I visited a company that runs field trials of instruments for Mars missions, in quarries and deserts. They want a planetary rover prototype with a camera mast: one this year, and one a year after that. They build most of their field equipment themselves and mend it on site. A damaged wheel drive must therefore come off complete with hand tools, and bearings and seals should be standard sizes.

It has to:
- carry 12 kg of instruments on top, on their own plate (four M6 screws on a 100 × 100 mm square);
- drive at 1 m/s, turn on the spot, and move off sideways without turning first;
- climb and descend 20° fully loaded, and stay there when the power is cut;
- keep every wheel on the ground where its height differs by 200 mm from wheel to wheel, and the belly at least 170 mm above level ground, even after a hard landing;
- give the operator a camera at least 1.2 m up that looks 120° to either side of ahead and 50° up and down;
- run on 24 V for 2 hours at an average of 200 W, with batteries that come out for charging;
- stop at a button reachable from behind or from above. The computer stays alive, and only a deliberate command starts the rover again.

Expect dust, stones that jam in things, showers and 35 °C.

Two people lift it into a van, so 50 kg at most without instruments. Standing on a level floor it must fit in 1.3 × 1.2 m and 1.7 m of height, whichever way its wheels point.

They have about 30,000 euros for parts and outside work on each rover, and won't pay for tooling.

We can use our own prototype shop (welding, lathes, machining centres, sheet metal, composites, several kinds of printing) and our usual suppliers for castings, mouldings, springs, gears, circuit boards and finishes.

The designer's answer:

I start with weight. I budget 38.3 kg for the rover, so with instruments it is 50.3 kg: 493 N, or 123 N a wheel. On 20° the slope takes 493 × sin 20° = 169 N. Soft ground at 0.15 of the normal load adds 70 N. With four driven wheels of 220 mm that is 60 N × 0.11 m = 6.6 N m each. I size the drive for 10 N m continuous and 20 N m against a stone. The peak puts 182 N at the tyre, and that force sizes the leg.

**Four wheels that all stay down**

Six wheels would cross rough ground well. Two more driven, steered corners at 5 kg each bring the budget to 48.3 kg, though, and add four motors to the bill. I take four wheels, 850 mm apart lengthwise and 769 mm across.

Springs alone would need 200 mm of travel for the customer's humps. Instead, each side's two legs meet in a rocker, and a differential keeps the body at the mean of both. With diagonally opposite wheels on 200 mm humps, each rocker turns asin(200/850) = 13.6°. The stops stand at 25°.

The rockers take the slow shapes, but at 1 m/s every stone would still shake the mast, so each leg is also sprung. A single swinging arm would tilt the steering axis with the leg. Two parallel links, 350 mm long and 54 mm apart, keep it square to the rocker through 4° down and 8° up, which is 24 and 49 mm at the wheel. A diagonal strut carries a 100 N/mm spring. Fitted 4.2 mm short, it pushes with 420 N. The leverage is 6.56, so that carries 64 N a wheel, or 26 kg of body, between the empty and loaded cases. The 12 kg of instruments lower the body by 13 mm.

The links are 3 mm 5052 sheet, cut and bent. Their worst case is peak drive with the wheel turned square to the leg. The 182 N at the ground, 297 mm below the leg, puts about 1.1 kN sideways on the lower link. It bends in an S, with 1,001 N × 175 mm + 91 N × 411 mm = 213 N m at the rocker's end, or 5.1 kN in one flange. Across the eye, (30 − 12) × 3 = 54 mm² sees 94 MPa. At the hole's end I estimate 130 MPa, still to be tested. Pressed stainless bushes spread the pin's load there.

Each rocker turns on a 25 mm hollow steel shaft in two 6005 bearings. When both wheels of a side push sideways against stones, the outer bearing sees 364 N × 297 mm + 247 N × 187 mm = 154 N m, which is 121 MPa in the shaft.

For the differential I allow 50 N m a rocker, as if someone leaned on the body's end with 360 N. Through 80 mm levers that makes 625 N in each rod. Both rods pull on a post, 79 mm below the middle of its cross beam, and twist each beam arm with 49 N m. The arms are solid, 41 × 8 mm: 49,000/(0.29 × 41 × 8²) = 64 MPa in shear, which 6061 carries.

**One corner, built four times**

Moving sideways rules out skid steering, so all four wheels steer, 120° to either side of the leg.

A single tyre needs a fork over it or a steering axis beside it. With twin tyres the column comes down between them, straight over the axle. The gap is 41 mm and the column 30 mm. At peak drive the column bends with 182 N × 271 mm = 49 N m at the lower bearing, 36 MPa in 7075.

Twins scrub when they steer: 0.8 × 123 N × 56.5 mm = 5.6 N m. A 50 W motor through 153:1 gives 10 N m, and 20 at its peak. Its gearhead and the 3:1 spur pair are rated at 15 N m together. The steering turns slowly, so the large gear stays tempered; the faster pinions and drive gears are hardened and ground.

The wheel motor lies beside the axle and reaches into one rim, where stones can't hit it from outside. It gives 0.14 N m × 88 = 12.3 N m before losses and 87 rpm at the wheel, which is 1.0 m/s. Its spring brake holds 12 N m. The rim is 8 mm clear of the drive's nose, and a printed guard with square scrapers turns stones back.

The budget without tooling decides the rims and housings. Eight rims and four steering housings a year can't pay for moulds, so they are sintered in PA12, which also gives me spokes, bosses and board posts for nothing. The tyres are sintered too, in TPU: hollow, with walls of 3 mm, and about 0.47 kg each. Solid they would weigh 1.6 kg, and eight would take the rover past 50 kg. The corner's bearing seats and gear centres need metal: the hub housing, gear case, knuckle and steering plate are milled from 6061, with pockets open to a face so that plain cutters reach them. Shafts and columns are turned.

**A body that opens**

A welded box would be stiff, but hard to mend on site. I screw laser-cut 5052 sheet to sawn angles: 2 mm for floor and deck, 1.5 mm for the walls. The customer's plate screws into the two cross beams through spacers, so its load reaches the side rails without bending the deck.

Driving on the level takes about 74 W at the ground, perhaps 123 W from the battery, and the electronics take some 60 W. Two 24 V, 10 Ah packs hold 480 Wh. They slide in behind two rear hatches.

Two stop buttons, one at the rear and one on the deck, open the drive contactor and the line that enables every driver and releases the brakes. The computer has its own supply.

Power and bus run along each leg to two M12 plugs with different coding, so they can't be swapped. Inside the steering housing a coil of cable takes the steering's twist before the lead goes down the column.

The height limit lets the mast stay up, so it is a fixed 40 × 2 mm tube with no hinge to work loose. The camera fork turns on its own thin bearing, so the pan servo only has to turn it. The radio's 5 W go to a finned sink in the open air: 5 K/W makes 25 K.

Assembly runs upward: floor with its electronics, walls with rockers, battery bays, deck with the differential, end walls, legs with their corners, mast, packs. The differential's last two screws are reached through plugged holes in the floor.

**What the customer gets**

- Instruments: met, 12 kg on four M6 at 100 × 100 mm. Each screw's 29 N, 118 mm from the side rail, bends a 41 × 8 mm beam arm with 8 MPa. Their plate must end less than 15 mm behind the screws, at the mast's foot, less than 20 mm to their left, at the console, and less than 38 mm to their right, at the mast's plug.
- Speed: missed by as much as the loaded tyre squashes. The motor gives 1.0 m/s on a tyre of full height, with nothing in hand. Any squash takes it below the target, so the motor must be wound faster by the share of rolling radius that the loaded tyre is measured to lose; that costs the same share of torque, which the slope leaves free.
- Sideways and on the spot: met; a spot turn needs 68° from the leg and sideways 70°, of 120°.
- Slope: torque met with the 44 kg found below, (188 + 77 N)/4 × 0.11 m = 7.3 of 10 N m. Holding met, 436 N of brake against 188 N. Grip is to be tested, and so are long descents: up to 56 kg × 9.81 × sin 20° × 1.0 m/s = 188 W comes back before losses, so the brake resistor is one for 200 W continuously; 120 W would fall 68 W short. Spread over both sides of the 0.2 m² floor, at about 10 W/m²K, the 188 W make 48 K, and the computer sits on the same sheet. The resistor must move to a finned sink outside, which isn't in the model yet.
- Humps: met, 13.6° of 25°.
- Belly: to be tested in a hard landing. With the legs fully compressed it is 190 mm on tyres of full height, which leaves 20 mm for their squash. Pressed flat on its rim, the hollow tyre could give up to 26 mm and leave 164 mm; it would then need thicker walls.
- Camera: met, 1.32 m at its lowest, 135° to either side, 60° up and down.
- Two hours: 480 Wh against 400 Wh, to be tested. Charging outside: met, the 70 × 116 mm packs pass openings of 76 × 122 mm.
- Stop and restart: wired as asked, to be tested.
- Dust, weather and stones: to be tested. Body and steering housings shed rain and drain, but aren't sealed, so their circuit boards need a protective coating, still to be specified. If stones wedge in the 5.5 mm between column and tyre, the column needs a scraper too.
- 35 °C: to be tested, after a heat balance of body, motors and steering housings.
- Mass: to be weighed. Adding up the pieces gives nearer 44 kg than my budget, still under 50, and raises the loads above by about a tenth.
- Size: met, at most 1.12 × 1.04 m with the wheels at any angle, and about 1.54 m to the top of the head's cable loop.
- Field repair: met. A corner comes off with two shoulder screws and two plugs. Bearings and seals are standard. The tyre isn't: it needs bead seats of 132 and 144 mm, so they should hold spares. A mould for it would be tooling, so it is printed in TPU; its grip, wear and squash are to be tested.
- Cost: not costed; the parts list must be priced against the 30,000 euros before anything is ordered. Printed nylon, laser-cut sheet, four wheels and no tooling serve it.

One more weak spot: the steering has no brake, so after a stop a hard knock can turn a wheel. The steering motor must get a spring brake, for which the housing has yet to find room.

The model that follows still has the slower wheel motor. The winding can wait until a loaded tyre has been measured, but must be settled before the motors are ordered.

design.py (build123d, millimetres) builds the pieces and their assembly, and ends with product, the parts list, where each made piece names the folder of its shop programs. Its other words: bodies: what moves as one, the first standing still; joins: how the copies of a body hold; joints: a tree, each at 0 in the pose drawn; flexible: thin and springy; stops: copies that meet at the end of a range; loops: pins that close a linkage; couples: gears, screws, belts and cables; springs: their two ends; cables: drawn only; order: each copy with the way it comes from, and how far; show: about six seconds of the product at work; bends: pressed aside as the other moves; yearly: how many are made in a year; spec: the ratings, loads, sizes and flows of such a product; drives: what moves each axis; tools: tool points with their payload; tolerances: datums, sizes and fits that matter, by piece. Part 1 of 5:

FILE: design.py
"""A competition Mars rover with a rocker differential, four sprung legs, four steered twin wheels and a camera mast."""
import math
from collections import defaultdict, namedtuple
from functools import cache

from build123d import *


# ---------------------------------------------------------------- tools of the trade
CUT, KEEP = Mode.SUBTRACT, Mode.INTERSECT
UP, DOWN, RIGHT, LEFT, AHEAD, BACK = (0, 0, 1), (0, 0, -1), (1, 0, 0), (-1, 0, 0), (0, 1, 0), (0, -1, 0)
SIDE = Plane.YZ  # sketches in y and z, extruded along +x
FRONT = Plane.XZ  # sketches in x and z, extruded along -y
PITCH = {3: 0.5, 4: 0.7, 5: 0.8, 6: 1.0, 8: 1.25}
CLEAR = {3: 3.4, 4: 4.5, 5: 5.5, 6: 6.6}
SINK = 2.24  # head of an ISO 10642 screw over its thread
PILOT, PLASTIC_CLEAR = 2.3, 3.4  # for the 2.9 thread-forming screws
BOSS = 8  # round such a screw
DRILL_POINT = 118

Holes = namedtuple("Holes", "kind d depth at along blind sink pitch", defaults=(DOWN, False, 0, 0))  # kind: drill, ream or tap
Turned = namedtuple("Turned", "outside inside", defaults=((),))  # chains of (diameter, z), z rising
Gear = namedtuple("Gear", "teeth start end bore blank")


def polar(r, angle):
    return r * math.cos(math.radians(angle)), r * math.sin(math.radians(angle))


def ring_of(count, pcd, z, first=45, centre=(0, 0)):
    return [(centre[0] + x, centre[1] + y, z) for x, y in (polar(pcd / 2, first + 360 * k / count) for k in range(count))]


def both(*values):
    return [s * v for v in values for s in (-1, 1)]


def grid(xs, ys, zs):
    return [(x, y, z) for x in xs for y in ys for z in zs]


def on_level(points, z):
    return [(p[0], p[1], z) for p in points]


def outline(corners, level=0, plane=Plane.XY):
    """A sketch through corners (x, y) or (x, y, radius)."""
    points, runs, edges = [Vector(*c[:2]) for c in corners], [], []
    for k, p in enumerate(points):
        a, b = (points[k - 1] - p).normalized(), (points[(k + 1) % len(points)] - p).normalized()
        r, half = (corners[k][2] if len(corners[k]) > 2 else 0), math.radians(a.get_angle(b)) / 2
        runs.append((p + a * (r / math.tan(half)), p + (a + b).normalized() * (r / math.sin(half) - r), p + b * (r / math.tan(half))) if r else (p, None, p))
    for (start, middle, end), following in zip(runs, runs[1:] + runs[:1]):
        if middle is not None:
            edges.append(Edge.make_three_point_arc(start, middle, end))
        if (following[0] - end).length > 1e-6:
            edges.append(Edge.make_line(end, following[0]))
    face = Face(Wire(edges))
    return plane.offset(level) * (face if face.normal_at().Z > 0 else -face)


def oblong(x0, x1, y0, y1, r=0, level=0, plane=Plane.XY):
    return outline([(x0, y0, r), (x1, y0, r), (x1, y1, r), (x0, y1, r)], level, plane)


def centred(w, h, r=0, level=0, at=(0, 0), plane=Plane.XY):
    return oblong(at[0] - w / 2, at[0] + w / 2, at[1] - h / 2, at[1] + h / 2, r, level, plane)


def disc(d, level=0, at=(0, 0), plane=Plane.XY):
    return plane.offset(level) * Face(Wire.make_circle(d / 2, Plane((at[0], at[1], 0))))


def polygon(sides, corners, level=0, first=0):
    return outline([polar(corners / 2, first + 360 * k / sides) for k in range(sides)], level)


def hexagon(flats, level=0, first=30):
    return polygon(6, flats / math.cos(math.pi / 6), level, first)


def steps(start, *lands, edge=0.5, bore=False):
    """The chain of a stepped shaft or bore from lands (diameter, end); every proud corner is chamfered."""
    chain, out = [], -1 if bore else 1
    for k, (d, end) in enumerate(lands):
        for z, other, way in ((start, k - 1, 1), (end, k + 1, -1)):
            drop = out * (d - lands[other][0]) / 2 if 0 <= other < len(lands) else math.inf
            c = min(edge, drop, (end - start) / 3)
            chain += [(d - 2 * out * c, z), (d, z + way * c)][::way] if c > 0 else [(d, z)]
        start = end
    return [p for k, p in enumerate(chain) if not k or math.dist(p, chain[k - 1]) > 1e-6]


def half_section(turned):
    inside = turned.inside or [(0, turned.outside[0][1]), (0, turned.outside[-1][1])]
    return outline([(d / 2, z, *r) for d, z, *r in [*turned.outside, *inside[::-1]]], plane=FRONT)


def sleeve(outer, inner, start, end, edge=0.3):
    return Turned(steps(start, (outer, end), edge=edge), steps(start, (inner, end), edge=edge, bore=True))


def core_of(holes):
    """Diameter and depth of the drill that goes ahead of a tap or reamer."""
    pitch = holes.pitch or PITCH.get(holes.d, 0)
    return {"tap": (round(holes.d - pitch + 0.01, 1), holes.depth + 2.5 * pitch), "ream": (round(holes.d - 0.2, 1), holes.depth + 1)}.get(holes.kind, (holes.d, holes.depth))


def drill(*patterns):
    """Cuts patterns of holes in the part being built; threads are plain, at their major diameter."""
    tools = []
    for h in patterns:
        core, deep = core_of(h)
        mouth = [(h.sink, -1), (h.sink, 0), (h.d, (h.sink - h.d) / 2)] if h.sink else [(h.d, -1)]
        step = [(core, h.depth), (core, deep)] if core < h.d else []
        end = [(h.d, h.depth), *step, (0, deep + core / 2 / math.tan(math.radians(DRILL_POINT / 2)))] if h.blind else [(h.d, h.depth + 0.5), (0, h.depth + 0.5)]
        tool = Solid.revolve(outline([(d / 2, z) for d, z in [(0, -1), *mouth, *end]], plane=FRONT), 360, Axis.Z)
        tools += [Plane(p, z_dir=h.along) * tool for p in h.at]
    add(tools, mode=CUT)


def threads(*patterns):
    """The tapped holes of a bought unit, as the product lists them."""
    return [{"male": False, "d": h.d, "pitch": h.pitch or PITCH[h.d], "from": list(p), "to": list(Vector(p) + Vector(h.along) * h.depth)} for h in patterns for p in h.at]


def thread(d, pitch, start, end, male=True):
    return [{"male": male, "d": d, "pitch": pitch, "from": [0, 0, start], "to": [0, 0, end]}]


def keyseat(key, middle, shaft):
    """The sketch of a key's seat, on the +x side of a shaft along z."""
    return centred(key.w, key.length, key.w / 2, shaft / 2 - key.seat, (0, middle), SIDE)


def keyway_top(key, shaft):
    return shaft / 2 - key.seat + key.h + 0.1


# ---------------------------------------------------------------- main sizes
TYRE_D, TYRE_W, PAIR_W = 220, 72, 185
LEG_Z = 297
SPLAY = 20  # of each leg, in plan
STEERED = {"rear right": 13}
HUB_X, LEG = 230, 452  # where a rocker's legs meet, and from there to a steering axis
HUB_PIVOT, KNUCKLE_PIVOT, LINK_GAP = 41, 61, 54
LINK = LEG - HUB_PIVOT - KNUCKLE_PIVOT
BODY_W, BODY_L, FLOOR_Z, DECK_Z = 360, 550, 242, 466
MAST_Y, MAST_D, MAST_WALL = -48, 40, 2
ROCKER_RANGE, LEG_RANGE, STEER_RANGE = 25, (-4, 8), 120
HEAD_PAN, HEAD_TILT, PAN_RANGE, TILT_RANGE = -90, 25, 135, 60

# Standard parts: bore, outside, width, and a bearing's inner ring
Ring = namedtuple("Ring", "d D w land", defaults=(0,))
Key = namedtuple("Key", "w h length seat")
B6002, B6005, B6900, B688, B6810 = Ring(15, 32, 9, 20.4), Ring(25, 47, 12, 32), Ring(10, 22, 6, 13.8), Ring(8, 16, 5, 10.6), Ring(50, 65, 7, 55)  # ISO 15
SEAL = Ring(15, 26, 7)  # DIN 3760
KM5, KM2 = Ring(25, 38, 9, 32), Ring(15, 25, 9, 20.4)  # KMK ring nuts with their own lock
KM5_PITCH, KM2_PITCH = 1.5, 1
AXLE_KEY, BIG_KEY, HUB_KEY, MOTOR_KEY = Key(5, 3, 16, 1.9), Key(8, 5, 22, 3.1), Key(8, 5, 32, 3.1), Key(3, 3, 12, 1.8)  # DIN 6885
SLIP = 0.04  # taken off a shaft that slides into its bore
PUSH = 0.02  # taken off a shaft whose bearings and hubs are pushed on by hand
SEAT_6002, SEAT_6005, SEAT_688 = B6002.D - 0.02, B6005.D - 0.02, B688.D - 0.01  # N7, so that the rings stay tight in warm aluminium
SLIDE_6002, SLIDE_6005, SLIDE_6900 = (size.D + 0.01 for size in (B6002, B6005, B6900))  # H7, for an outer ring that must slide
MODULE, PRESSURE_ANGLE, BACKLASH = 1.25, 20, 0.08  # all gears
TIGHT = 0.03  # taken off the reamed hole that a dowel is pressed into
GASKET_T, GASKET_GAP = 1.5, 1  # closed-cell foam, drawn free; hard stops squeeze it by a third
LIP_BORE = 41  # a shoulder that touches only a 6005's outer ring


def tip_d(teeth):
    return MODULE * (teeth + 2)


def tooth_outline(teeth, level):
    """Involute teeth, the first on +x."""
    pitch, alpha = MODULE * teeth / 2, math.radians(PRESSURE_ANGLE)
    base, tip, root = pitch * math.cos(alpha), pitch + MODULE, pitch - 1.25 * MODULE
    involute = lambda a: math.tan(a) - a
    half = lambda r: math.degrees((math.pi * MODULE / 2 - BACKLASH) / (2 * pitch) + involute(alpha) - involute(math.acos(min(base / r, 1))))
    low = max(base, root + 0.4 * MODULE)
    flank = [(r, half(r)) for r in (low, (low + tip) / 2, tip)]
    edges = []
    for k in range(teeth):
        point = lambda r, a: (*polar(r, 360 * k / teeth + a), level)
        gap = [point(*flank[0]), point(root + 0.12 * MODULE, flank[0][1] + math.degrees(0.13 * MODULE / root)), point(root, 180 / teeth)]
        far = [gap[2], point(root + 0.12 * MODULE, 360 / teeth - flank[0][1] - math.degrees(0.13 * MODULE / root)), point(low, 360 / teeth - flank[0][1])]
        edges += [Edge.make_three_point_arc(*three) for three in ([point(r, -a) for r, a in flank], [point(tip, a) for a in (-half(tip), 0, half(tip))], [point(*f) for f in flank[::-1]], gap, far)]
    return Face(Wire(edges))


def cut_teeth(gear):
    extrude(disc(tip_d(gear.teeth) + 2, gear.start).cut(tooth_outline(gear.teeth, gear.start)), gear.end - gear.start, dir=UP, mode=CUT)


def cut_keyway(key, bore, start, end):
    extrude(oblong(0, keyway_top(key, bore), -key.w / 2, key.w / 2, level=start), end - start, mode=CUT)


# ---------------------------------------------------------------- wheel unit: z along the axle, x along the track, y up
TYRE_Z = (PAIR_W - TYRE_W) / 2
RIM_SEAT, RIM_BORE, RIM_FLANGE, RIM_W, RIM_WALL = 132, 127, 140, 61, 3
DRUM_SEAT, DRUM_BORE, DRUM_LIP, DRUM_STEP = 144, 139, 152, (70, 76)  # behind the face the barrel steps out, 8 clear of the drive; the tyre has two bead sizes
SPOKES, SPOKE_W, SPOKE_DEPTH, WEB_W, WEB_DEPTH, WEB_RINGS, RIM_HUB = 12, 5.5, 11, 4, 6, (80, 112), 38
RIBS, RIB_W, RIB_H, RIB_SWING, RIB_STEP, SHOULDER_R = 36, 10, 5, 6.5, 14, 22
TYRE_WALL, BEAD_W = 3, 7.5  # the tyre is printed hollow, and open to the rim between its beads
HEX, HEX_PLAY, AXLE_END_D, AXLE_STEP, AXLE_END, HUB_FLOOR = 24, 0.2, 12, 67, 85, 3
CAP_D, CAP_T = 32, 3  # the cap spreads the wheel screw's force over the whole end of the hexagon
CROSS_PIN_Z, CROSS_PIN = 71, (4, 22)
HOUSING_BACK, HOUSING_FLANGE, SPLIT, HOUSING_TOP, MOTOR_WALL = -19, 27, 37, 40, 5
NEAR_BEARING, FAR_BEARING, END_PLAY = -11, 49, 0.3
CASE_TOP, CASE_BOSS, PINION_BOSS, CASE_END, PINION_BEARING = 52, 38, 28, 66, 55.5
COLLAR_D, GEAR_FACE = 18, 31
SEAT_MOUTH, SEAT_RELIEF, PINION_SEAT_END = NEAR_BEARING + B6002.w + 1, B6002.D + 0.4, PINION_BEARING + B6900.w + 1  # the bearing drops freely as far as its seat; the 6900 floats
DRIVE_GEAR = Gear(44, 38, 48, B6002.d, Turned(steps(GEAR_FACE, (24, 38), (tip_d(44), 48), (B6002.land, FAR_BEARING), edge=0.3), steps(GEAR_FACE, (B6002.d, FAR_BEARING), edge=0.3, bore=True)))
DRIVE_PINION = Gear(18, 37.5, 48.5, B6900.d, Turned(steps(37.5, (tip_d(18), 48.5), (19, 55), (B6900.land + 0.2, PINION_BEARING), edge=0.3), steps(37.5, (B6900.d, PINION_BEARING), edge=0.3, bore=True)))
DRIVE_X = MODULE * (DRIVE_GEAR.teeth + DRIVE_PINION.teeth) / 2
DRIVE_FACE = SPLIT - MOTOR_WALL
DRIVE_HEAD, DRIVE_HEAD_L, DRIVE_MOTOR_L, DRIVE_BRAKE, DRIVE_PILOT, DRIVE_PCD, DRIVE_SHAFT_END = 42, 43, 45, (35, 17), 25, 35, 61  # 42 mm gearhead face
DRIVE_BORE = DRIVE_HEAD + 0.2  # heat paste fills the gap: the housing and the column cool the motor
COLUMN_D, COLUMN_BORE, COLUMN_WAY, COLUMN_SPIGOT, SPIGOT_L, COLUMN_FLANGE, FLANGE_T, COLUMN_PCD = 30, 14, 20, 25, 4, 50, 6, 40
CABLE_WELL, CABLE_Y, WELL_FLOOR, SPIGOT_SEAT = 16, 27, 22, SPIGOT_L + 0.5
NOSE_X, NOSE_R, CASE_HALF = 61.5, 22, 33
CASE_OUTLINE = [(-CASE_HALF, -CASE_HALF, 12), (CASE_HALF, -CASE_HALF, 12), (NOSE_X, -11, NOSE_R), (NOSE_X, 11, NOSE_R), (CASE_HALF, CASE_HALF, 12), (-CASE_HALF, CASE_HALF, 12)]
HOUSING_OUTLINE = [(-35, -23, 8), (NOSE_X, -23, NOSE_R + 1), (NOSE_X, 23, NOSE_R + 1), (COLUMN_FLANGE / 2 + 2, 23, 9), (COLUMN_FLANGE / 2 + 2, HOUSING_TOP, 4), (-COLUMN_FLANGE / 2 - 1, HOUSING_TOP, 4), (-35, 22, 10)]
CASE_SCREWS, CASE_DOWELS = grid(both(25.5), both(25.5), [SPLIT]), [(-29, 18), (18, -29)]
CASE_JACKS = [(x, -y, SPLIT) for x, y in CASE_DOWELS]  # two of its own screws lift the case off its dowels and sealant
COVER_T, COVER_END, COVER_SCREWS = 2, 30, on_level([(16, -17), (23, 30), (-24, 29), (-14.5, -17)], HOUSING_BACK)
DRIVER, DRIVER_AT, DRIVER_WALL = (10, 24, 37), (2, 3), 2.5  # size, the y and z of its middle, and the wall that it is screwed to
DRIVER_X = HOUSING_OUTLINE[0][0] + DRIVER_WALL
DRIVER_POCKET, POCKET_R, POCKET_FLOOR = (DRIVER_X, DRIVER_X + 12, DRIVER_AT[0] - 18, DRIVER_AT[0] + 18), 5.75, 24
LEAD_WAY, LEAD_WAYS = 9, (((DRIVER_X + 6, 10), 5), ((DRIVE_X / 2 + 4, CABLE_Y / 2 - 3), NEAR_BEARING))  # from the well to the driver and to the motor: end and floor
GEAR_ROOM, PINION_ROOM = 60, 38
GUARD_R, GUARD_T, GUARD_ANGLE, GUARD_END, GUARD_WINDOW = 64, 2, 40, 67, 22  # the shell round the drive's nose
SCRAPER_GAP, SCRAPER_ROOT, SCRAPER_T, GUARD_FOOT, GUARD_FOOT_Z = 3, 51, 3, (11, 33), (-7, 25)

HOUSING_FACE_HOLES = [Holes("tap", 4, 12, CASE_SCREWS, blind=True), Holes("ream", 4 - TIGHT, 7, on_level(CASE_DOWELS, SPLIT), blind=True),
                      Holes("drill", CLEAR[4], MOTOR_WALL, ring_of(4, DRIVE_PCD, SPLIT, centre=(DRIVE_X, 0)), sink=SINK * 4)]
HOUSING_BACK_HOLES = [Holes("tap", 3, 7, COVER_SCREWS, UP, True)]
DRIVER_HOLES = Holes("tap", 3, 7, grid([DRIVER_X], [DRIVER_AT[0]], [DRIVER_AT[1] + z for z in both(14)]), RIGHT, True)
HOUSING_SIDE_HOLES = Holes("drill", CLEAR[3], DRIVER_WALL, [(x - DRIVER_WALL, y, z) for x, y, z in DRIVER_HOLES.at], RIGHT)
GUARD_HOLES = Holes("tap", 4, 10, grid([17], [HOUSING_OUTLINE[0][1]], (0, 18)), AHEAD, True)
COLUMN_DOWEL = (-COLUMN_PCD / 2, HOUSING_TOP, 0)
HOUSING_TOP_HOLES = [Holes("tap", 4, 12, [(x, HOUSING_TOP, z) for x, z, _ in ring_of(4, COLUMN_PCD, 0)], BACK, True), Holes("ream", 4 - TIGHT, 7, [COLUMN_DOWEL], BACK, True)]
CASE_HOLES = [Holes("drill", CLEAR[4], CASE_TOP - SPLIT, CASE_SCREWS, UP), Holes("ream", 4, 7, on_level(CASE_DOWELS, SPLIT), UP, True), Holes("tap", 4, CASE_TOP - SPLIT, CASE_JACKS, UP)]
AXLE = Turned(steps(-AXLE_END, (AXLE_END_D - SLIP, -AXLE_STEP), (B6002.d, NEAR_BEARING + B6002.w), (COLLAR_D, GEAR_FACE), (B6002.d, AXLE_STEP), (AXLE_END_D - SLIP, AXLE_END)))
AXLE_KEY_Z = (GEAR_FACE + FAR_BEARING) / 2
AXLE_END_HOLES = [Holes("tap", 5, 7.5, [(0, 0, s * AXLE_END)], (0, 0, -s), True) for s in (-1, 1)]
AXLE_PIN_HOLES = Holes("ream", CROSS_PIN[0] - TIGHT, AXLE_END_D, grid([0], [AXLE_END_D / 2], both(CROSS_PIN_Z)), BACK)
HEX_HUB = Turned([(HEX, AXLE_STEP), (HEX + 4, AXLE_STEP + 1), (HEX + 4, AXLE_END - 0.8), (HEX, AXLE_END + 0.2)], steps(AXLE_STEP, (AXLE_END_D, AXLE_END + 0.2), edge=0.3, bore=True))
HEX_PIN_HOLE = Holes("ream", CROSS_PIN[0], HEX, [(0, HEX / 2, CROSS_PIN_Z)], BACK)
RIM_FLOOR = HEX_HUB.outside[-1][1]
CAP_HOLE = Holes("drill", CLEAR[5], CAP_T, [(0, 0, CAP_T)], sink=SINK * 5)
DRIVE_GEAR_HOLES = Holes("drill", 10, DRIVE_GEAR.end - DRIVE_GEAR.start, ring_of(8, 37, DRIVE_GEAR.end, 22.5))
DRIVE_SET_SCREW = Holes("tap", 4, 6, [(-10, 0, 51.8)], RIGHT)
DRIVE_MOTOR_HOLES = Holes("tap", 4, 8, ring_of(4, DRIVE_PCD, DRIVE_FACE), blind=True)


def mouth(d, z, along=DOWN, at=(0, 0), edge=0.5):
    """The lead-in chamfer of a bore."""
    return Holes("drill", d, edge, [(*at, z)], along, False, d + 2 * edge)


@cache
def make_tyre():
    r, w, bead = TYRE_D / 2, TYRE_W / 2, RIM_W / 2 - RIM_WALL
    wall = lambda s, seat, flange: [(seat / 2, s * bead), (flange / 2 + 0.5, s * bead), (flange / 2 + 0.5, s * (RIM_W / 2 + 1)), (flange / 2 + 8, s * (w - 1.5)), (r - RIB_H, s * (w - 1.5), SHOULDER_R - RIB_H / 2)]
    step = [(RIM_SEAT / 2, DRUM_STEP[1] - TYRE_Z), (DRUM_SEAT / 2, DRUM_STEP[0] - TYRE_Z)]
    zigzag = [(RIB_SWING * (-1) ** k, RIB_STEP * k) for k in range(-3, 4)]
    side = w - 1.5 - TYRE_WALL
    hollow = lambda s, seat: [(seat / 2 - 5, s * (bead - BEAD_W)), (seat / 2 + 4, s * (bead - BEAD_W)), (seat / 2 + 12, s * side), (r - RIB_H - TYRE_WALL, s * side, SHOULDER_R - RIB_H / 2 - TYRE_WALL)]
    with BuildPart() as rib:
        extrude(outline([(y - RIB_W / 2, z) for y, z in zigzag] + [(y + RIB_W / 2, z) for y, z in zigzag[::-1]], r - 26, SIDE), 28)
        revolve(outline([(r - 30, -w), (r, -w, SHOULDER_R), (r, w, SHOULDER_R), (r - 30, w)], plane=FRONT), Axis.Z, mode=KEEP)
    with BuildPart() as tyre:
        revolve(outline(wall(-1, DRUM_SEAT, DRUM_LIP) + wall(1, RIM_SEAT, RIM_FLANGE)[::-1] + step, plane=FRONT), Axis.Z)
        add([Rot(0, 0, 360 * (k + 0.5) / RIBS) * rib.part for k in range(RIBS)])
        revolve(outline(hollow(-1, DRUM_SEAT) + hollow(1, RIM_SEAT)[::-1], plane=FRONT), Axis.Z, mode=CUT)
    return tyre.part


@cache
def make_rim():
    back, face, (low, high) = TYRE_Z - RIM_W / 2, TYRE_Z + RIM_W / 2, DRUM_STEP
    with BuildPart() as rim:
        extrude(polygon(SPOKES, RIM_FLANGE, face - RIM_WALL), RIM_WALL)
        revolve(half_section(Turned([(DRUM_LIP, back), (DRUM_LIP, back + RIM_WALL), (DRUM_SEAT, back + RIM_WALL), (DRUM_SEAT, low), (RIM_SEAT, high), (RIM_SEAT, face - RIM_WALL)])), Axis.Z)
        revolve(half_section(Turned([(DRUM_BORE, back), (DRUM_BORE, low - 1), (RIM_BORE, high - 1), (RIM_BORE, face)])), Axis.Z, mode=CUT)
        with BuildSketch(Plane.XY.offset(face)):
            for d in WEB_RINGS:
                add(polygon(SPOKES, d + WEB_W).cut(polygon(SPOKES, d - WEB_W)))
            with PolarLocations(sum(WEB_RINGS) / 4 - 1.5, SPOKES, 180 / SPOKES):
                Rectangle((WEB_RINGS[1] - WEB_RINGS[0]) / 2, WEB_W)
        extrude(amount=-WEB_DEPTH)
        with BuildSketch(Plane.XY.offset(face)):
            with PolarLocations(RIM_SEAT / 4 + 2, SPOKES):
                Rectangle(RIM_SEAT / 2 - 6, SPOKE_W)
        extrude(amount=-SPOKE_DEPTH)
        extrude(disc(RIM_HUB, AXLE_STEP + 1), RIM_FLOOR + HUB_FLOOR - AXLE_STEP - 1)
        extrude(hexagon(HEX + HEX_PLAY, AXLE_STEP, 0), RIM_FLOOR - AXLE_STEP, mode=CUT)
        drill(Holes("drill", CLEAR[6], HUB_FLOOR, [(0, 0, RIM_FLOOR)], UP))
    return rim.part


@cache
def make_wheel_cap():
    with BuildPart() as cap:
        extrude(disc(CAP_D), CAP_T)
        drill(CAP_HOLE)
    return cap.part


@cache
def make_hex_hub():
    with BuildPart() as hub:
        revolve(half_section(HEX_HUB), Axis.Z)
        extrude(hexagon(HEX, first=0), 2 * AXLE_END, mode=KEEP)
        drill(HEX_PIN_HOLE)
    return hub.part


@cache
def make_axle():
    with BuildPart() as axle:
        revolve(half_section(AXLE), Axis.Z)
        extrude(keyseat(AXLE_KEY, AXLE_KEY_Z, B6002.d), AXLE_KEY.h, mode=CUT)
        drill(*AXLE_END_HOLES, AXLE_PIN_HOLES)
    return axle.part


@cache
def make_drive_gear():
    with BuildPart() as gear:
        revolve(half_section(DRIVE_GEAR.blank), Axis.Z)
        cut_teeth(DRIVE_GEAR)
        cut_keyway(AXLE_KEY, DRIVE_GEAR.bore, GEAR_FACE, FAR_BEARING)
        drill(DRIVE_GEAR_HOLES)
    return gear.part


@cache
def make_drive_pinion():
    with BuildPart() as pinion:
        revolve(half_section(DRIVE_PINION.blank), Axis.Z)
        cut_teeth(DRIVE_PINION)
        cut_keyway(MOTOR_KEY, DRIVE_PINION.bore, DRIVE_PINION.start, PINION_BEARING)
        drill(DRIVE_SET_SCREW)
    return pinion.part


def lead_way(end, level):
    """A channel from the cable well to a point."""
    run = Vector(end[0], end[1] - CABLE_Y)
    return Pos(0, CABLE_Y) * Rot(0, 0, math.degrees(math.atan2(run.Y, run.X))) * oblong(-LEAD_WAY / 2, run.length + LEAD_WAY / 2, -LEAD_WAY / 2, LEAD_WAY / 2, LEAD_WAY / 2, level)


@cache
def make_hub_housing():
    depth = SPLIT - HOUSING_BACK
    with BuildPart() as housing:
        extrude(outline(HOUSING_OUTLINE, HOUSING_BACK), HOUSING_FLANGE - HOUSING_BACK)
        extrude(outline(CASE_OUTLINE, HOUSING_FLANGE), SPLIT - HOUSING_FLANGE)
        extrude(disc(SEAL.D, HOUSING_BACK), depth, mode=CUT)
        extrude(disc(SEAT_6002, NEAR_BEARING), SEAT_MOUTH - NEAR_BEARING, mode=CUT)
        extrude(disc(SEAT_RELIEF, SEAT_MOUTH), depth, mode=CUT)
        extrude(disc(DRIVE_BORE, HOUSING_BACK, (DRIVE_X, 0)), depth - MOTOR_WALL, mode=CUT)
        extrude(disc(DRIVE_PILOT + SLIP, DRIVE_FACE, (DRIVE_X, 0)), MOTOR_WALL, mode=CUT)
        extrude(disc(COLUMN_SPIGOT, -HOUSING_TOP, plane=FRONT), SPIGOT_SEAT, mode=CUT)
        extrude(disc(CABLE_WELL, -HOUSING_TOP, plane=FRONT), HOUSING_TOP - WELL_FLOOR, mode=CUT)
        extrude(oblong(*DRIVER_POCKET, POCKET_R, HOUSING_BACK), POCKET_FLOOR - HOUSING_BACK, mode=CUT)
        for end, floor in LEAD_WAYS:
            extrude(lead_way(end, HOUSING_BACK), floor - HOUSING_BACK, mode=CUT)
        drill(*HOUSING_FACE_HOLES, *HOUSING_BACK_HOLES, *HOUSING_TOP_HOLES, HOUSING_SIDE_HOLES, GUARD_HOLES, mouth(SEAL.D, HOUSING_BACK, UP), mouth(SEAT_RELIEF, SPLIT))
    return housing.part


def case_boss(level):
    """Round the bearings of the axle and of the pinion."""
    left, right = -CASE_BOSS / 2, DRIVE_X + PINION_BOSS / 2
    edge = [(left, CASE_BOSS / 2 + 2.6, CASE_BOSS / 2), (right, PINION_BOSS / 2 - 1.6, PINION_BOSS / 2)]
    return outline(edge + [(x, -y, r) for x, y, r in edge[::-1]], level)


@cache
def make_gear_case():
    pinion = (DRIVE_X, 0)
    with BuildPart() as case:
        extrude(outline(CASE_OUTLINE, SPLIT), CASE_TOP - SPLIT)
        extrude(case_boss(CASE_TOP), CASE_END - CASE_TOP)
        for d, at in ((GEAR_ROOM, (0, 0)), (PINION_ROOM, pinion)):
            extrude(disc(d, SPLIT, at), FAR_BEARING - SPLIT, mode=CUT)
        extrude(disc(SLIDE_6002, FAR_BEARING), B6002.w + END_PLAY, mode=CUT)
        extrude(disc(SEAL.D, SPLIT), CASE_END, mode=CUT)
        extrude(disc(SLIDE_6900, FAR_BEARING, pinion), PINION_SEAT_END - FAR_BEARING, mode=CUT)
        drill(*CASE_HOLES, mouth(B6002.D, FAR_BEARING, UP), mouth(B6900.D, FAR_BEARING, UP, pinion), mouth(SEAL.D, CASE_END))
    return case.part


@cache
def make_housing_cover():
    """Over the driver, the leads and the seal."""
    with BuildPart() as cover:
        extrude(outline(HOUSING_OUTLINE), COVER_T)
        extrude(oblong(COVER_END, 2 * NOSE_X, -NOSE_X, NOSE_X), COVER_T, mode=CUT)
        extrude(disc(DRIVE_BORE + 0.4, at=(DRIVE_X, 0)), COVER_T, mode=CUT)
        drill(Holes("drill", B6002.d + 2, COVER_T, [(0, 0, 0)], UP), Holes("drill", CLEAR[3], COVER_T, on_level(COVER_SCREWS, 0), UP))
    return cover.part


@cache
def make_stone_guard():
    """Two scrapers stand square to the rims' barrels and turn stones back; the shell between them leaves no gap that narrows."""
    floor, (heel, toe), (low, high) = HOUSING_OUTLINE[0][1], GUARD_FOOT, GUARD_FOOT_Z
    blade = lambda s, start, end, level: Rot(0, 0, s * GUARD_ANGLE) * oblong(start, end, *sorted((0, -s * SCRAPER_T)), level=level)
    sector = lambda level: outline([(0, 0), polar(2 * GUARD_R, -GUARD_ANGLE), polar(2 * GUARD_R, GUARD_ANGLE)], level)
    with BuildPart() as guard:
        extrude(disc(2 * GUARD_R, -GUARD_END).cut(disc(2 * (GUARD_R - GUARD_T), -GUARD_END)), 2 * GUARD_END, dir=UP)
        extrude(sector(-GUARD_END), 2 * GUARD_END, mode=KEEP)
        extrude(sector(-GUARD_WINDOW), 2 * GUARD_WINDOW, mode=CUT)
        extrude([blade(s, SCRAPER_ROOT, DRUM_BORE / 2 - SCRAPER_GAP, -GUARD_END) for s in (-1, 1)], 2 * GUARD_END)
        extrude([blade(s, toe, SCRAPER_ROOT, low) for s in (-1, 1)], high - low)
        extrude(oblong(heel, toe, floor - SCRAPER_T, floor, level=low), high - low)
        extrude(outline(HOUSING_OUTLINE, low), high - low, mode=CUT)
        drill(Holes("drill", CLEAR[4], SCRAPER_T, GUARD_HOLES.at, BACK))
    return guard.part


@cache
def make_wheel_driver():
    with BuildPart() as driver:
        extrude(centred(DRIVER[1], DRIVER[2], 2, DRIVER_X, DRIVER_AT, SIDE), DRIVER[0])
        drill(DRIVER_HOLES)
    return driver.part


@cache
def make_wheel_motor():
    back = DRIVE_FACE - DRIVE_HEAD_L - DRIVE_MOTOR_L
    with BuildPart() as motor:
        revolve(half_section(Turned(steps(back - DRIVE_BRAKE[1], (DRIVE_BRAKE[0], back), (DRIVE_HEAD, DRIVE_FACE), (DRIVE_PILOT, DRIVE_FACE + 2)))), Axis.Z)
        extrude(disc(DRIVE_PINION.bore + 0.05, DRIVE_FACE - 12), 14, mode=CUT)
        drill(DRIVE_MOTOR_HOLES)
    return motor.part


@cache
def make_wheel_motor_shaft():
    with BuildPart() as shaft:
        revolve(half_section(Turned(steps(DRIVE_FACE - 11.9, (DRIVE_PINION.bore - PUSH, DRIVE_SHAFT_END)))), Axis.Z)
        extrude(keyseat(MOTOR_KEY, DRIVE_PINION.start + MOTOR_KEY.length / 2, DRIVE_PINION.bore), MOTOR_KEY.h)
    return shaft.part


# ---------------------------------------------------------------- steering head: z up from the leg's middle, x outward along the leg
AXLE_Z = TYRE_D / 2 - LEG_Z
PIVOT_Z, LUG_R, LUG_W, EYE_SLOT, EYE_SLOT_R, EYE_SLOT_TOP = LINK_GAP / 2, 8, 36.5, 12.4, 4.5, -16
HEAD_H = PIVOT_Z + LUG_R  # knuckle's underside and plate's top, from the middle
FLANGE_Z, LEDGE_Z, WEB_Z, PLATE_T, LIP_T = -17, -5, 13, 6, 3
PLATE_Z, BEARING_Z = WEB_Z + PLATE_T, HEAD_H - LIP_T
KNUCKLE_R, KNUCKLE_BOSS_R, LUG_ROOT, WEB_BACK = 38.5, 27.5, -46, -50
STOP_PIN, STOP_R, LEDGE_R = (5, 24), 27, 24.5  # the pin is too long to leave the gear either way
STEER_HUB = BEARING_Z - B6005.w
STEER_GEAR = Gear(54, -1, 9, B6005.d, Turned(steps(-STEER_HUB, (B6005.land, 1 - STEER_HUB), (33, -1), (tip_d(54), 9), (33, STEER_HUB - 1), (B6005.land, STEER_HUB), edge=0.3), steps(-STEER_HUB, (B6005.d, STEER_HUB), edge=0.3, bore=True)))
STEER_PINION = Gear(18, -1.5, 9.5, 8, Turned(steps(-8.5, (18, -1.5), (tip_d(18), 9.5), edge=0.3), steps(-8.5, (8, 9.5), edge=0.3, bore=True)))
STEER_Y = MODULE * (STEER_GEAR.teeth + STEER_PINION.teeth) / 2
GEAR_CLEAR_R = tip_d(STEER_GEAR.teeth) / 2 + 1
STEER_MOTOR_D, STEER_MOTOR_L, STEER_PILOT, STEER_PCD = 36, 96, 22, 28  # 36 mm gearhead face
WAVE = Ring(40, 46.5, 1.5)  # under the lower bearing, as fitted; it takes up what the stack's lengths are off
BRIDGE_T, BRIDGE_BEARING, BRIDGE_RELIEF, BRIDGE_POST, BRIDGE_ARM = 4.5, -14, (13, 1), (27, 61, 71), 20  # the post's width and its two faces
BOX_X, BOX_Y, BAND_X, WALL = 30, (-31, 76), 24, 2.5
BOX_BELLY, BOX_BELLY_Z, BOX_NECK, BOX_TOP, BOX_R, LID_T, LID_RIM = 43, 84, 35, 147, 7, 9, 3
GLAND_Y, GLAND_Z, GLAND_X, CORNER_PLUG = 12, (72, 93), -45, 24
GLAND_HOLE, GLAND_WALL, GLAND_THREAD = 12.4, 8, 15  # M12 x 1.5 to EN 62444, long thread; the M12 sockets of IEC 61076-2 take the same hole
CORNER_INLETS, INSERT_D = {"Corner": "L", "Bus": "A"}, 8.2  # power is coded L to IEC 61076-2-111 and the bus A to IEC 61076-2-101, so neither plug enters the other's socket
BOX_RIBS, BOX_RIB_W, BOX_RIB_ROWS = (-14, 0, 14), 5, ((PLATE_Z + 14, BOX_BELLY_Z - 6), (BOX_BELLY_Z, BOX_TOP - 8))
WHEEL_LEAD, GUIDE_Z, GUIDE_SCREW, GUIDE = 6, 106, 8.5, (10, 9, 25)  # the saddle that clamps the lead to the wall: width, depth, height
GUIDE_ROW = 13  # three screws in a row hold its bar, and a fourth draws its foot on to the lead
GUIDE_SCREWS = [(0, -GUIDE_SCREW), *((k * GUIDE_ROW, GUIDE_SCREW) for k in (-1, 0, 1))]
GUIDE_GRIP, COIL_R, COIL_PITCH, COIL_TURNS, COIL_FOOT = 0.4, 22, 14, 1.5, 45  # how far it squeezes the lead, and the coil that takes the steering's twist below it
BOARD_Z, BOARD_T, CORNER_BOARD, CORNER_BOARD_Y = 128, 1.6, (60, 72), 36
CORNER_SOCKETS = {"power": (-13, -29), "bus": (-20, -17), "wheel": (8, -27), "steering": (-1, -15), "encoder": (15, -16)}  # on the board's back, which faces the lid
CORNER_BOARD_SCREWS = grid(both(25.5), both(31), [BOARD_T])
ENCODER_D, ENCODER_H, ENCODER_SEAT, ENCODER_RING, ENCODER_EAR = 46, 14, 20, 30, 3
V_RING = Turned([(38, -6), (38, -3), (34, -2.5), (42, 0.4), (42, 0.8)], [(COLUMN_D - 1, -6), (COLUMN_D - 1, -2.5), (38, 0.8)])  # drawn free: it grips the column, and its lip presses on the knuckle

LUG = [(LUG_ROOT, LUG_W / 2, 6.5), (-KNUCKLE_PIVOT - LUG_R, LUG_W / 2, 2), (-KNUCKLE_PIVOT - LUG_R, -LUG_W / 2, 2), (LUG_ROOT, -LUG_W / 2, 6.5)]
flank = lambda y, r: (LUG_ROOT + abs(y) - LUG_W / 2, y, r)  # on the 45 degree face that leads into the lug
KNUCKLE_OUTLINE = [(KNUCKLE_R, -KNUCKLE_R, KNUCKLE_R), (KNUCKLE_R, KNUCKLE_R, KNUCKLE_R), flank(KNUCKLE_R, 12), *LUG, flank(-KNUCKLE_R, 12)]
KNUCKLE_BOSS = [(KNUCKLE_BOSS_R, -KNUCKLE_BOSS_R, KNUCKLE_BOSS_R), (KNUCKLE_BOSS_R, KNUCKLE_BOSS_R, KNUCKLE_BOSS_R), flank(KNUCKLE_BOSS_R, 8), *LUG, flank(-KNUCKLE_BOSS_R, 8)]
PLATE_OUTLINE = [KNUCKLE_OUTLINE[0], (KNUCKLE_R, 16, 20), (BOX_X, 30, 8), (BOX_X, BOX_Y[1], BOX_R), (-BOX_X, BOX_Y[1], BOX_R), flank(LUG_W / 2 - LUG_ROOT - BOX_X, 6.5), *LUG, KNUCKLE_OUTLINE[-1]]
PLATE_BOSS_X = 26.5
PLATE_BOSS = [(PLATE_BOSS_X, BOX_Y[0], 10), (PLATE_BOSS_X, PLATE_BOSS_X, 6), flank(PLATE_BOSS_X, 6), *LUG, flank(BOX_Y[0], 6)]
WEB_SCREWS, WEB_DOWELS, WEB_SINK = grid([-42], both(10.5), [WEB_Z]), grid([-37], both(19.5), [WEB_Z]), (9.5, 6)
WEB_DOWEL = (6, 20)  # the pair takes the twist that a side force at the tyre puts between plate and knuckle
ENCODER_SCREWS, BOX_SCREWS, BAND_SCREWS = grid(both(20), [20], [HEAD_H]), grid(both(20), [-23], [HEAD_H]), grid(both(19), [69], [PLATE_Z])
EAR_T, LID_SCREW_Z = 3, BOX_TOP - 8
BOX_MID = sum(BOX_Y) / 2

KNUCKLE_HOLES = [Holes("tap", 5, 11, WEB_SCREWS, blind=True), Holes("ream", WEB_DOWEL[0] - TIGHT, WEB_DOWEL[1] / 2, WEB_DOWELS, blind=True)]
BUSH_D, BUSH_L, BUSH_FLANGE, PIN_D = 10, 9.5, (15, 1), 8
lug_hole = lambda z, hand=1: Holes("ream", BUSH_D, LUG_W, [(-KNUCKLE_PIVOT, -hand * LUG_W / 2, z)], (0, hand, 0), sink=BUSH_D + 1)
far_mouth = lambda holes: Holes("drill", holes.d - 0.2, 0.5, [tuple(Vector(p) + Vector(holes.along) * holes.depth) for p in holes.at], tuple(-v for v in holes.along), sink=holes.sink)
COLUMN_FOOT = AXLE_Z + HOUSING_TOP
COLUMN_RELIEF, COLUMN_THREAD = (22.6, BEARING_Z - 1.5, BEARING_Z + 1.5), (BEARING_Z + 1.5, BEARING_Z + KM5.w + 2)
COLUMN_TOP, COLUMN_WAY_END = COLUMN_THREAD[1] + 12, -HEAD_H - 12
COLUMN = Turned(steps(COLUMN_FOOT - SPIGOT_L, (COLUMN_SPIGOT - SLIP, COLUMN_FOOT), (COLUMN_FLANGE, COLUMN_FOOT + FLANGE_T), (COLUMN_D, -BEARING_Z), (B6005.d - PUSH, COLUMN_THREAD[1]), (ENCODER_SEAT - SLIP, COLUMN_TOP)),
                [(COLUMN_WAY + 1, COLUMN_FOOT - SPIGOT_L), (COLUMN_WAY, COLUMN_FOOT - SPIGOT_L + 0.5), (COLUMN_WAY, COLUMN_WAY_END),
                 (COLUMN_BORE, COLUMN_WAY_END + (COLUMN_WAY - COLUMN_BORE) / 2 / math.tan(math.radians(DRILL_POINT / 2))), (COLUMN_BORE, COLUMN_TOP - 1), (COLUMN_BORE + 2, COLUMN_TOP)])
ENCODER_SET_SCREW = Holes("tap", 3, (ENCODER_RING - ENCODER_SEAT) / 2, [(0, -ENCODER_RING / 2, COLUMN_TOP - 3)], AHEAD)
COLUMN_HOLES = Holes("drill", CLEAR[4], FLANGE_T, ring_of(4, COLUMN_PCD, COLUMN_FOOT), UP)
COLUMN_DOWEL_HOLE = Holes("drill", 4.1, FLANGE_T, [(COLUMN_DOWEL[0], 0, COLUMN_FOOT)], UP)
STOP_PIN_HOLE = Holes("ream", STOP_PIN[0] - TIGHT, STEER_GEAR.end - STEER_GEAR.start, [(STOP_R, 0, STEER_GEAR.end)])
STEER_GEAR_HOLES = Holes("drill", 11, STEER_GEAR.end - STEER_GEAR.start, ring_of(11, 47, STEER_GEAR.end, 0)[1:])
STEER_SET_SCREW = Holes("tap", 4, 6, [(-9, 0, -5)], RIGHT)
STEER_MOTOR_HOLES = Holes("tap", 3, 6, ring_of(4, STEER_PCD, PLATE_Z), UP, True)
BRIDGE_FLOOR, BRIDGE_TOP, BRIDGE_Y = FLANGE_Z - BRIDGE_T, FLANGE_Z + 0.3, sum(BRIDGE_POST[1:]) / 2
BRIDGE_SCREWS, BRIDGE_DOWEL = grid(both(9), [BRIDGE_Y], [WEB_Z]), [(0, BRIDGE_Y, WEB_Z)]
BRIDGE_HOLES = [Holes("drill", CLEAR[4], WEB_Z - BRIDGE_FLOOR, BRIDGE_SCREWS), Holes("ream", 4 - TIGHT, 7, BRIDGE_DOWEL, blind=True)]


def handed(points, hand):
    """Points of a steering head whose motor stands on the +y (1) or the -y (-1) side."""
    return [(x, hand * y, *rest) for x, y, *rest in points]


def plate_under_holes(hand):
    return [Holes("drill", CLEAR[5], HEAD_H - WEB_Z, WEB_SCREWS, UP), Holes("ream", WEB_DOWEL[0], WEB_DOWEL[1] / 2 + 1, WEB_DOWELS, UP, True),
            Holes("drill", CLEAR[3], PLATE_T, handed(ring_of(4, STEER_PCD, WEB_Z, centre=(0, STEER_Y)) + on_level(BAND_SCREWS, WEB_Z), hand), UP),
            Holes("tap", 4, PLATE_T, handed(BRIDGE_SCREWS, hand), UP), Holes("drill", 4.1, PLATE_T, handed(BRIDGE_DOWEL, hand), UP)]


def plate_top_holes(hand):
    return [Holes("tap", 3, 7, handed(ENCODER_SCREWS + BOX_SCREWS, hand), blind=True)]


def gland_holes(hand):
    return Holes("drill", GLAND_HOLE, GLAND_WALL, grid([GLAND_X], [hand * GLAND_Y], GLAND_Z), RIGHT)


def stop_sector(level, more=0):
    """What the stop pin can't reach: the knuckle's web and ledge stand in it."""
    apex = -(STOP_PIN[0] / 2 - more) / math.sin(math.radians(STEER_RANGE))
    x, y = polar(2 * KNUCKLE_R, STEER_RANGE)
    return outline([(apex, 0), (apex + x, y), (WEB_BACK - more, y), (WEB_BACK - more, -y), (apex + x, -y)], level)


def cut_relief(relief):
    d, start, end = relief
    revolve(oblong(d / 2, d, start, end, plane=FRONT), Axis.Z, mode=CUT)


@cache
def make_column():
    with BuildPart() as column:
        revolve(half_section(COLUMN), Axis.Z)
        cut_relief(COLUMN_RELIEF)
        extrude(keyseat(BIG_KEY, 0, B6005.d), BIG_KEY.h, mode=CUT)
        drill(COLUMN_HOLES, COLUMN_DOWEL_HOLE)
    return column.part


@cache
def make_steering_gear():
    with BuildPart() as gear:
        revolve(half_section(STEER_GEAR.blank), Axis.Z)
        cut_teeth(STEER_GEAR)
        cut_keyway(BIG_KEY, STEER_GEAR.bore, -STEER_HUB, STEER_HUB)
        drill(STOP_PIN_HOLE, STEER_GEAR_HOLES)
    return gear.part


@cache
def make_steering_pinion():
    with BuildPart() as pinion:
        revolve(half_section(STEER_PINION.blank), Axis.Z)
        cut_teeth(STEER_PINION)
        cut_keyway(MOTOR_KEY, STEER_PINION.bore, STEER_PINION.blank.inside[0][1], STEER_PINION.end)
        drill(STEER_SET_SCREW)
    return pinion.part


def eye_slot(level):
    return oblong(-KNUCKLE_PIVOT - 2 * LUG_R, LUG_ROOT + 1, -EYE_SLOT / 2, EYE_SLOT / 2, EYE_SLOT_R, level)


@cache
def make_knuckle():
    with BuildPart() as knuckle:
        extrude(outline(KNUCKLE_OUTLINE, FLANGE_Z), WEB_Z - FLANGE_Z)
        extrude(stop_sector(FLANGE_Z), WEB_Z - FLANGE_Z, mode=KEEP)
        extrude(disc(2 * GEAR_CLEAR_R, LEDGE_Z), WEB_Z - LEDGE_Z, mode=CUT)
        extrude(disc(2 * LEDGE_R, FLANGE_Z), WEB_Z - FLANGE_Z, mode=CUT)
        extrude(outline(KNUCKLE_OUTLINE, FLANGE_Z - PLATE_T), PLATE_T)
        extrude(outline(KNUCKLE_BOSS, -HEAD_H), HEAD_H + FLANGE_Z - PLATE_T)
        extrude(disc(SLIDE_6005, -BEARING_Z - WAVE.w), BEARING_Z, mode=CUT)
        extrude(disc(COLUMN_D + 2, -HEAD_H), LIP_T, mode=CUT)
        extrude(eye_slot(-HEAD_H), HEAD_H + EYE_SLOT_TOP, mode=CUT)
        drill(*KNUCKLE_HOLES, lug_hole(-PIVOT_Z), far_mouth(lug_hole(-PIVOT_Z)), mouth(B6005.D, FLANGE_Z))
    return knuckle.part


def steering_plate(hand):
    with BuildPart() as plate:
        extrude(outline(handed(PLATE_OUTLINE, hand), WEB_Z), PLATE_T)
        extrude(outline(handed(PLATE_BOSS, hand), PLATE_Z), HEAD_H - PLATE_Z)
        extrude(disc(SEAT_6005, WEB_Z), BEARING_Z - WEB_Z, mode=CUT)
        extrude(disc(LIP_BORE, BEARING_Z), LIP_T, mode=CUT)
        extrude(disc(STEER_PILOT + SLIP, WEB_Z, (0, hand * STEER_Y)), PLATE_T, mode=CUT)
        extrude([disc(WEB_SINK[0], HEAD_H - WEB_SINK[1], p) for p in WEB_SCREWS], WEB_SINK[1], mode=CUT)
        drill(*plate_under_holes(hand), *plate_top_holes(hand), lug_hole(PIVOT_Z), far_mouth(lug_hole(PIVOT_Z)), mouth(B6005.D, WEB_Z, UP))
    return plate.part


def bridge_arm(level, more=0, hand=1):
    width, near, far = BRIDGE_POST
    edge = [(BRIDGE_ARM / 2 + more, STEER_Y - B688.D / 2 - 1.5 - more, 8), (width / 2 + more, near), (width / 2 + more, far + more, 2)]
    return outline(handed(edge + [(-x, *rest) for x, *rest in edge[::-1]], hand), level)


def bridge_floor(level):
    near = KNUCKLE_R + 0.5
    return outline([(-BAND_X, near, 1), (BAND_X, near, 1), (BAND_X, BOX_Y[1], BOX_R), (-BAND_X, BOX_Y[1], BOX_R)], level)


@cache
def make_pinion_bridge():
    """The gear box's floor, with the bearing of the pinion's free end."""
    width, near, far = BRIDGE_POST
    with BuildPart() as bridge:
        extrude(bridge_floor(BRIDGE_FLOOR), BRIDGE_TOP - BRIDGE_FLOOR)
        extrude(bridge_arm(BRIDGE_TOP), BRIDGE_BEARING + B688.w - BRIDGE_TOP)
        extrude(oblong(-width / 2, width / 2, near, far, 2, BRIDGE_TOP), WEB_Z - BRIDGE_TOP)
        extrude(disc(SEAT_688, BRIDGE_BEARING, (0, STEER_Y)), B688.w, mode=CUT)
        extrude(disc(BRIDGE_RELIEF[0], BRIDGE_BEARING, (0, STEER_Y)), -BRIDGE_RELIEF[1], mode=CUT)
        drill(*BRIDGE_HOLES, mouth(B688.D, BRIDGE_BEARING + B688.w, at=(0, STEER_Y)))
    return bridge.part


def gear_band(hand):
    floor = BRIDGE_TOP + 0.2
    box = lambda less, level: outline(handed([(less - BAND_X, 0), (BAND_X - less, 0), (BAND_X - less, BOX_Y[1] - less, BOX_R - less), (less - BAND_X, BOX_Y[1] - less, BOX_R - less)], hand), level)
    with BuildPart() as web:
        extrude(outline(KNUCKLE_OUTLINE, floor), WEB_Z - floor)
        extrude(stop_sector(floor, 0.3), WEB_Z - floor, mode=KEEP)
    with BuildPart() as band:
        extrude(outline(KNUCKLE_OUTLINE, floor), WEB_Z - floor)
        extrude(oblong(-2 * KNUCKLE_R, -BAND_X + WALL, -KNUCKLE_R, KNUCKLE_R, level=floor), WEB_Z - floor, mode=CUT)
        extrude(box(0, floor), WEB_Z - floor)
        extrude(box(WALL, floor + WALL), WEB_Z - floor, mode=CUT)
        extrude(bridge_arm(floor, 0.5, hand), WALL, mode=CUT)
        extrude(disc(2 * GEAR_CLEAR_R, floor), WEB_Z - floor, mode=CUT)
        extrude(outline([(0, 0), (-BAND_X - 1, 0), (-BAND_X - 1, hand * (KNUCKLE_R + 0.3)), (0, hand * (KNUCKLE_R + 0.3))], floor).intersect(stop_sector(floor, 0.3)), WEB_Z - floor, dir=UP, mode=CUT)
        add(web.part, mode=CUT)
        extrude([disc(BOSS + 1, floor, p) for p in handed(BAND_SCREWS, hand)], WEB_Z - floor)
        drill(Holes("drill", PILOT, 9, handed(on_level(BAND_SCREWS, WEB_Z), hand), blind=True))
    return band.part


@cache
def barrel(less, hand):
    """The steering housing's body, or with less the room inside it."""
    side = [(BOX_X - less, PLATE_Z), (BOX_BELLY - less, BOX_BELLY_Z), (BOX_NECK - less, BOX_TOP)]
    with BuildPart() as body:
        with BuildSketch(FRONT.offset(-hand * BOX_MID)):
            with BuildLine():
                ThreePointArc(side)
                ThreePointArc([(-x, z) for x, z in side])
                for x, z in side[::2]:
                    Line((-x, z), (x, z))
            make_face()
        extrude(amount=(BOX_Y[1] - BOX_Y[0]) / 2 - less, both=True)
        fillet(body.edges().filter_by(GeomType.CIRCLE), BOX_R - less)
    return body.part


def board_posts(hand):
    return [(x, hand * (CORNER_BOARD_Y + y), BOARD_Z) for x, y, _ in CORNER_BOARD_SCREWS]


def guide_screws(hand):
    return [(x, hand * BOX_Y[0], GUIDE_Z + z) for x, z in GUIDE_SCREWS]


LID_PAD, LID_PAD_T = BOX_NECK + 3, 5.7  # it reaches in to the lid's boss

def steering_housing(hand):
    span = lambda x0, x1, y0, y1, r, level: oblong(x0, x1, *sorted((hand * y0, hand * y1)), r, level)
    with BuildPart() as inside:
        for x, y, z in board_posts(hand):
            extrude(centred(32, BOSS, BOSS / 2 - 0.1, z - 10, (x + math.copysign(12, x), y)), 10)
        for x, y, z in BOX_SCREWS:
            extrude(span(min(x - 4.5, 3 * x), max(x + 4.5, 3 * x), BOX_Y[0], y + 4.5, 3, z), EAR_T)
        extrude(span(-BOX_BELLY, BOX_BELLY, BAND_SCREWS[0][1] - 4.5, BOX_Y[1], 0, PLATE_Z), EAR_T)
        add(barrel(WALL / 2, hand), mode=KEEP)
    with BuildPart() as housing:
        add(barrel(0, hand))
        add(barrel(WALL, hand), mode=CUT)
        extrude(span(-BOX_BELLY, BOX_X - BOX_R + 0.5, BOX_Y[0] - 1, PLATE_BOSS_X + 0.5, 0, PLATE_Z), HEAD_H - PLATE_Z, mode=CUT)
        extrude(span(-BOX_BELLY, PLATE_BOSS_X + 0.3, BOX_Y[0] - 1, PLATE_BOSS_X + 0.5, 0, PLATE_Z), HEAD_H - PLATE_Z, mode=CUT)
        add(inside.part)
        extrude(centred(22, 44, 10, GLAND_X, (hand * GLAND_Y, sum(GLAND_Z) / 2), SIDE), 8)
        for low, high in BOX_RIB_ROWS:
            extrude([oblong(x - BOX_RIB_W / 2, x + BOX_RIB_W / 2, low, high, BOX_RIB_W / 2, -hand * BOX_Y[1], FRONT) for x in BOX_RIBS], 1.5, both=True)
        drill(Holes("drill", PLASTIC_CLEAR, WALL, guide_screws(hand), (0, hand, 0)))
        for s in (-1, 1):
            extrude(disc(BOSS, s * (LID_PAD - LID_PAD_T / 2), (hand * BOX_MID, LID_SCREW_Z), SIDE), LID_PAD_T / 2, both=True)
            drill(Holes("drill", PLASTIC_CLEAR, LID_PAD_T, [(s * LID_PAD, hand * BOX_MID, LID_SCREW_Z)], (-s, 0, 0)))
        drill(gland_holes(hand), Holes("drill", PILOT, 9, board_posts(hand), blind=True), Holes("drill", PLASTIC_CLEAR, EAR_T, handed(BOX_SCREWS + BAND_SCREWS, hand), UP))
    return housing.part


make_steering_plate_a, make_steering_plate_b = (cache(lambda hand=hand: steering_plate(hand)) for hand in (1, -1))
make_gear_band_a, make_gear_band_b = (cache(lambda hand=hand: gear_band(hand)) for hand in (1, -1))
make_steering_housing_a, make_steering_housing_b = (cache(lambda hand=hand: steering_housing(hand)) for hand in (1, -1))


@cache
def make_cable_guide():
    """A saddle that squeezes the wheel's lead against the wall, so that neither twist nor weight reaches the plug."""
    w, deep, h = GUIDE
    wall = BOX_Y[0] + WALL
    with BuildPart() as guide:
        extrude(centred(w, h, 3, -wall - deep, plane=FRONT), deep)
        extrude(centred(2 * GUIDE_ROW + BOSS, BOSS, 3, -wall - deep, (0, GUIDE_SCREW), FRONT), deep)
        extrude(centred(2 * (WHEEL_LEAD - GUIDE_GRIP), WHEEL_LEAD + GUIDE_GRIP, WHEEL_LEAD / 2, -w / 2, (wall, 0), SIDE), w, mode=CUT)
        drill(Holes("drill", PILOT, deep, [(x, wall, z) for x, z in GUIDE_SCREWS], AHEAD))
    return guide.part


@cache
def make_steering_lid():
    w, l, gap = 2 * BOX_NECK, BOX_Y[1] - BOX_Y[0], 2 * WALL + 0.6
    with BuildPart() as lid:
        extrude(centred(w + 2 * LID_RIM, l + 2 * LID_RIM, BOX_R + LID_RIM), LID_T)
        fillet(lid.edges().group_by(Axis.Z)[-1], 3)
        extrude(centred(w - gap, l - gap, BOX_R - WALL, -3), 3)
        extrude(centred(w - gap - 4, l - gap - 4, 3, -3), 3 + LID_T - WALL, mode=CUT)
        for s in (-1, 1):
            extrude(centred(6, 12, 1, LID_SCREW_Z - BOX_TOP - 4, (s * ((w - gap) / 2 - 3), 0)), BOX_TOP - LID_SCREW_Z + 4 + LID_T - WALL)
            drill(Holes("drill", PILOT, 6, [(s * (w - gap) / 2, 0, LID_SCREW_Z - BOX_TOP)], (-s, 0, 0)))
    return lid.part


@cache
def make_corner_board():
    with BuildPart() as board:
        extrude(centred(*CORNER_BOARD, 3), BOARD_T)
        drill(Holes("drill", 3.2, BOARD_T, CORNER_BOARD_SCREWS))
    return board.part


@cache
def make_steering_motor():
    with BuildPart() as motor:
        revolve(half_section(Turned(steps(PLATE_Z - 2, (STEER_PILOT, PLATE_Z), (STEER_MOTOR_D, PLATE_Z + 40), (STEER_MOTOR_D - 1, PLATE_Z + STEER_MOTOR_L)))), Axis.Z)
        extrude(disc(STEER_PINION.bore + 0.05, PLATE_Z - 2), 14, mode=CUT)
        drill(STEER_MOTOR_HOLES)
    return motor.part


@cache
def make_steering_motor_shaft():
    with BuildPart() as shaft:
        revolve(half_section(Turned(steps(BRIDGE_BEARING, (STEER_PINION.bore - PUSH, PLATE_Z + 11.9)))), Axis.Z)
        extrude(keyseat(MOTOR_KEY, 0, STEER_PINION.bore), MOTOR_KEY.h)
    return shaft.part


@cache
def make_encoder():
    with BuildPart() as encoder:
        revolve(half_section(Turned(steps(HEAD_H, (ENCODER_D, HEAD_H + ENCODER_H)), steps(HEAD_H, (KM5.D + 2, COLUMN_THREAD[1]), (ENCODER_RING + 0.1, HEAD_H + ENCODER_H), edge=0, bore=True))), Axis.Z)
        for x, y, z in ENCODER_SCREWS:
            extrude(Pos(x, y, z) * Rot(0, 0, math.degrees(math.atan2(y, x))) * oblong(-7, 4, -4, 4, 2), ENCODER_EAR)
        drill(Holes("drill", CLEAR[3], ENCODER_EAR, ENCODER_SCREWS, UP))
    return encoder.part


@cache
def make_encoder_ring():
    with BuildPart() as ring:
        revolve(half_section(sleeve(ENCODER_RING, ENCODER_SEAT, COLUMN_THREAD[1], COLUMN_TOP)), Axis.Z)
        drill(ENCODER_SET_SCREW)
    return ring.part


# ---------------------------------------------------------------- legs: a link's x runs from its inner pivot, its web lies on top
LINK_W, LINK_T, LINK_BEND_R, LINK_BACK, LINK_END = 45, 3, 3, 14, 15
LINK_DEEP, LINK_SHALLOW, LINK_TAPER, LINK_WEB_END = 30, 16, (40, 90), 13  # the web ends short, to swing past the knuckle
half_flange = [(-LINK_WEB_END, LINK_BACK - LINK_T - LINK_BEND_R, 0), (-LINK_END, 4, 5), (-LINK_END, LINK_BACK - LINK_DEEP, LINK_END), (LINK_TAPER[0], LINK_BACK - LINK_DEEP, 40), (LINK_TAPER[1], LINK_BACK - LINK_SHALLOW, 40)]
LINK_EDGE = half_flange + [(LINK - x, z, r) for x, z, r in half_flange[::-1]]
LINK_EYE, EYE_FLANGE, PIVOT_PLAY = 12, (15, 2), 0.04  # steel bushes spread the pin's load in the flanges, and their ends run on the lug's bushes
EYE_SHANK = (LINK_W - LUG_W - PIVOT_PLAY) / 2 - BUSH_FLANGE[1]
EYE_BUSH = Turned(steps(-EYE_SHANK, (LINK_EYE + TIGHT, 0), EYE_FLANGE, edge=0.3), steps(-EYE_SHANK, (PIN_D, EYE_FLANGE[1]), edge=0.3, bore=True))
LINK_HOLES = Holes("ream", LINK_EYE, LINK_W, grid((0, LINK), [-LINK_W / 2], [0]), AHEAD)
strut_length = lambda lift: math.sqrt(LINK ** 2 + LINK_GAP ** 2 - 2 * LINK * LINK_GAP * math.sin(math.radians(lift)))
STRUT = strut_length(0)  # its z runs from the eye at the rocker to the eye at the knuckle
STROKE = [strut_length(a) - STRUT for a in LEG_RANGE[::-1]]
EYE_D, EYE_W, EYE_NECK, ROD_D, DAMPER_D = 16, 12, 11, 8, 21
SLEEVE_Z, SLEEVE_D = (58, 170), 30
SPRING_Z, SPRING_D, SPRING_WIRE, SPRING_COILS, SPRING_FREE = (94, 160), 25, 5, 8, 70.2  # 100 N/mm
BUMP, BUMP_GAP, SEAT_T = Ring(ROD_D, 13, 10), 4.5, 2.5  # the bump stop takes the last 3 of the stroke
BUMP_Z = SPRING_Z[1] - BUMP_GAP - BUMP.w
SEAT_Z = SPRING_Z[0] - SEAT_T
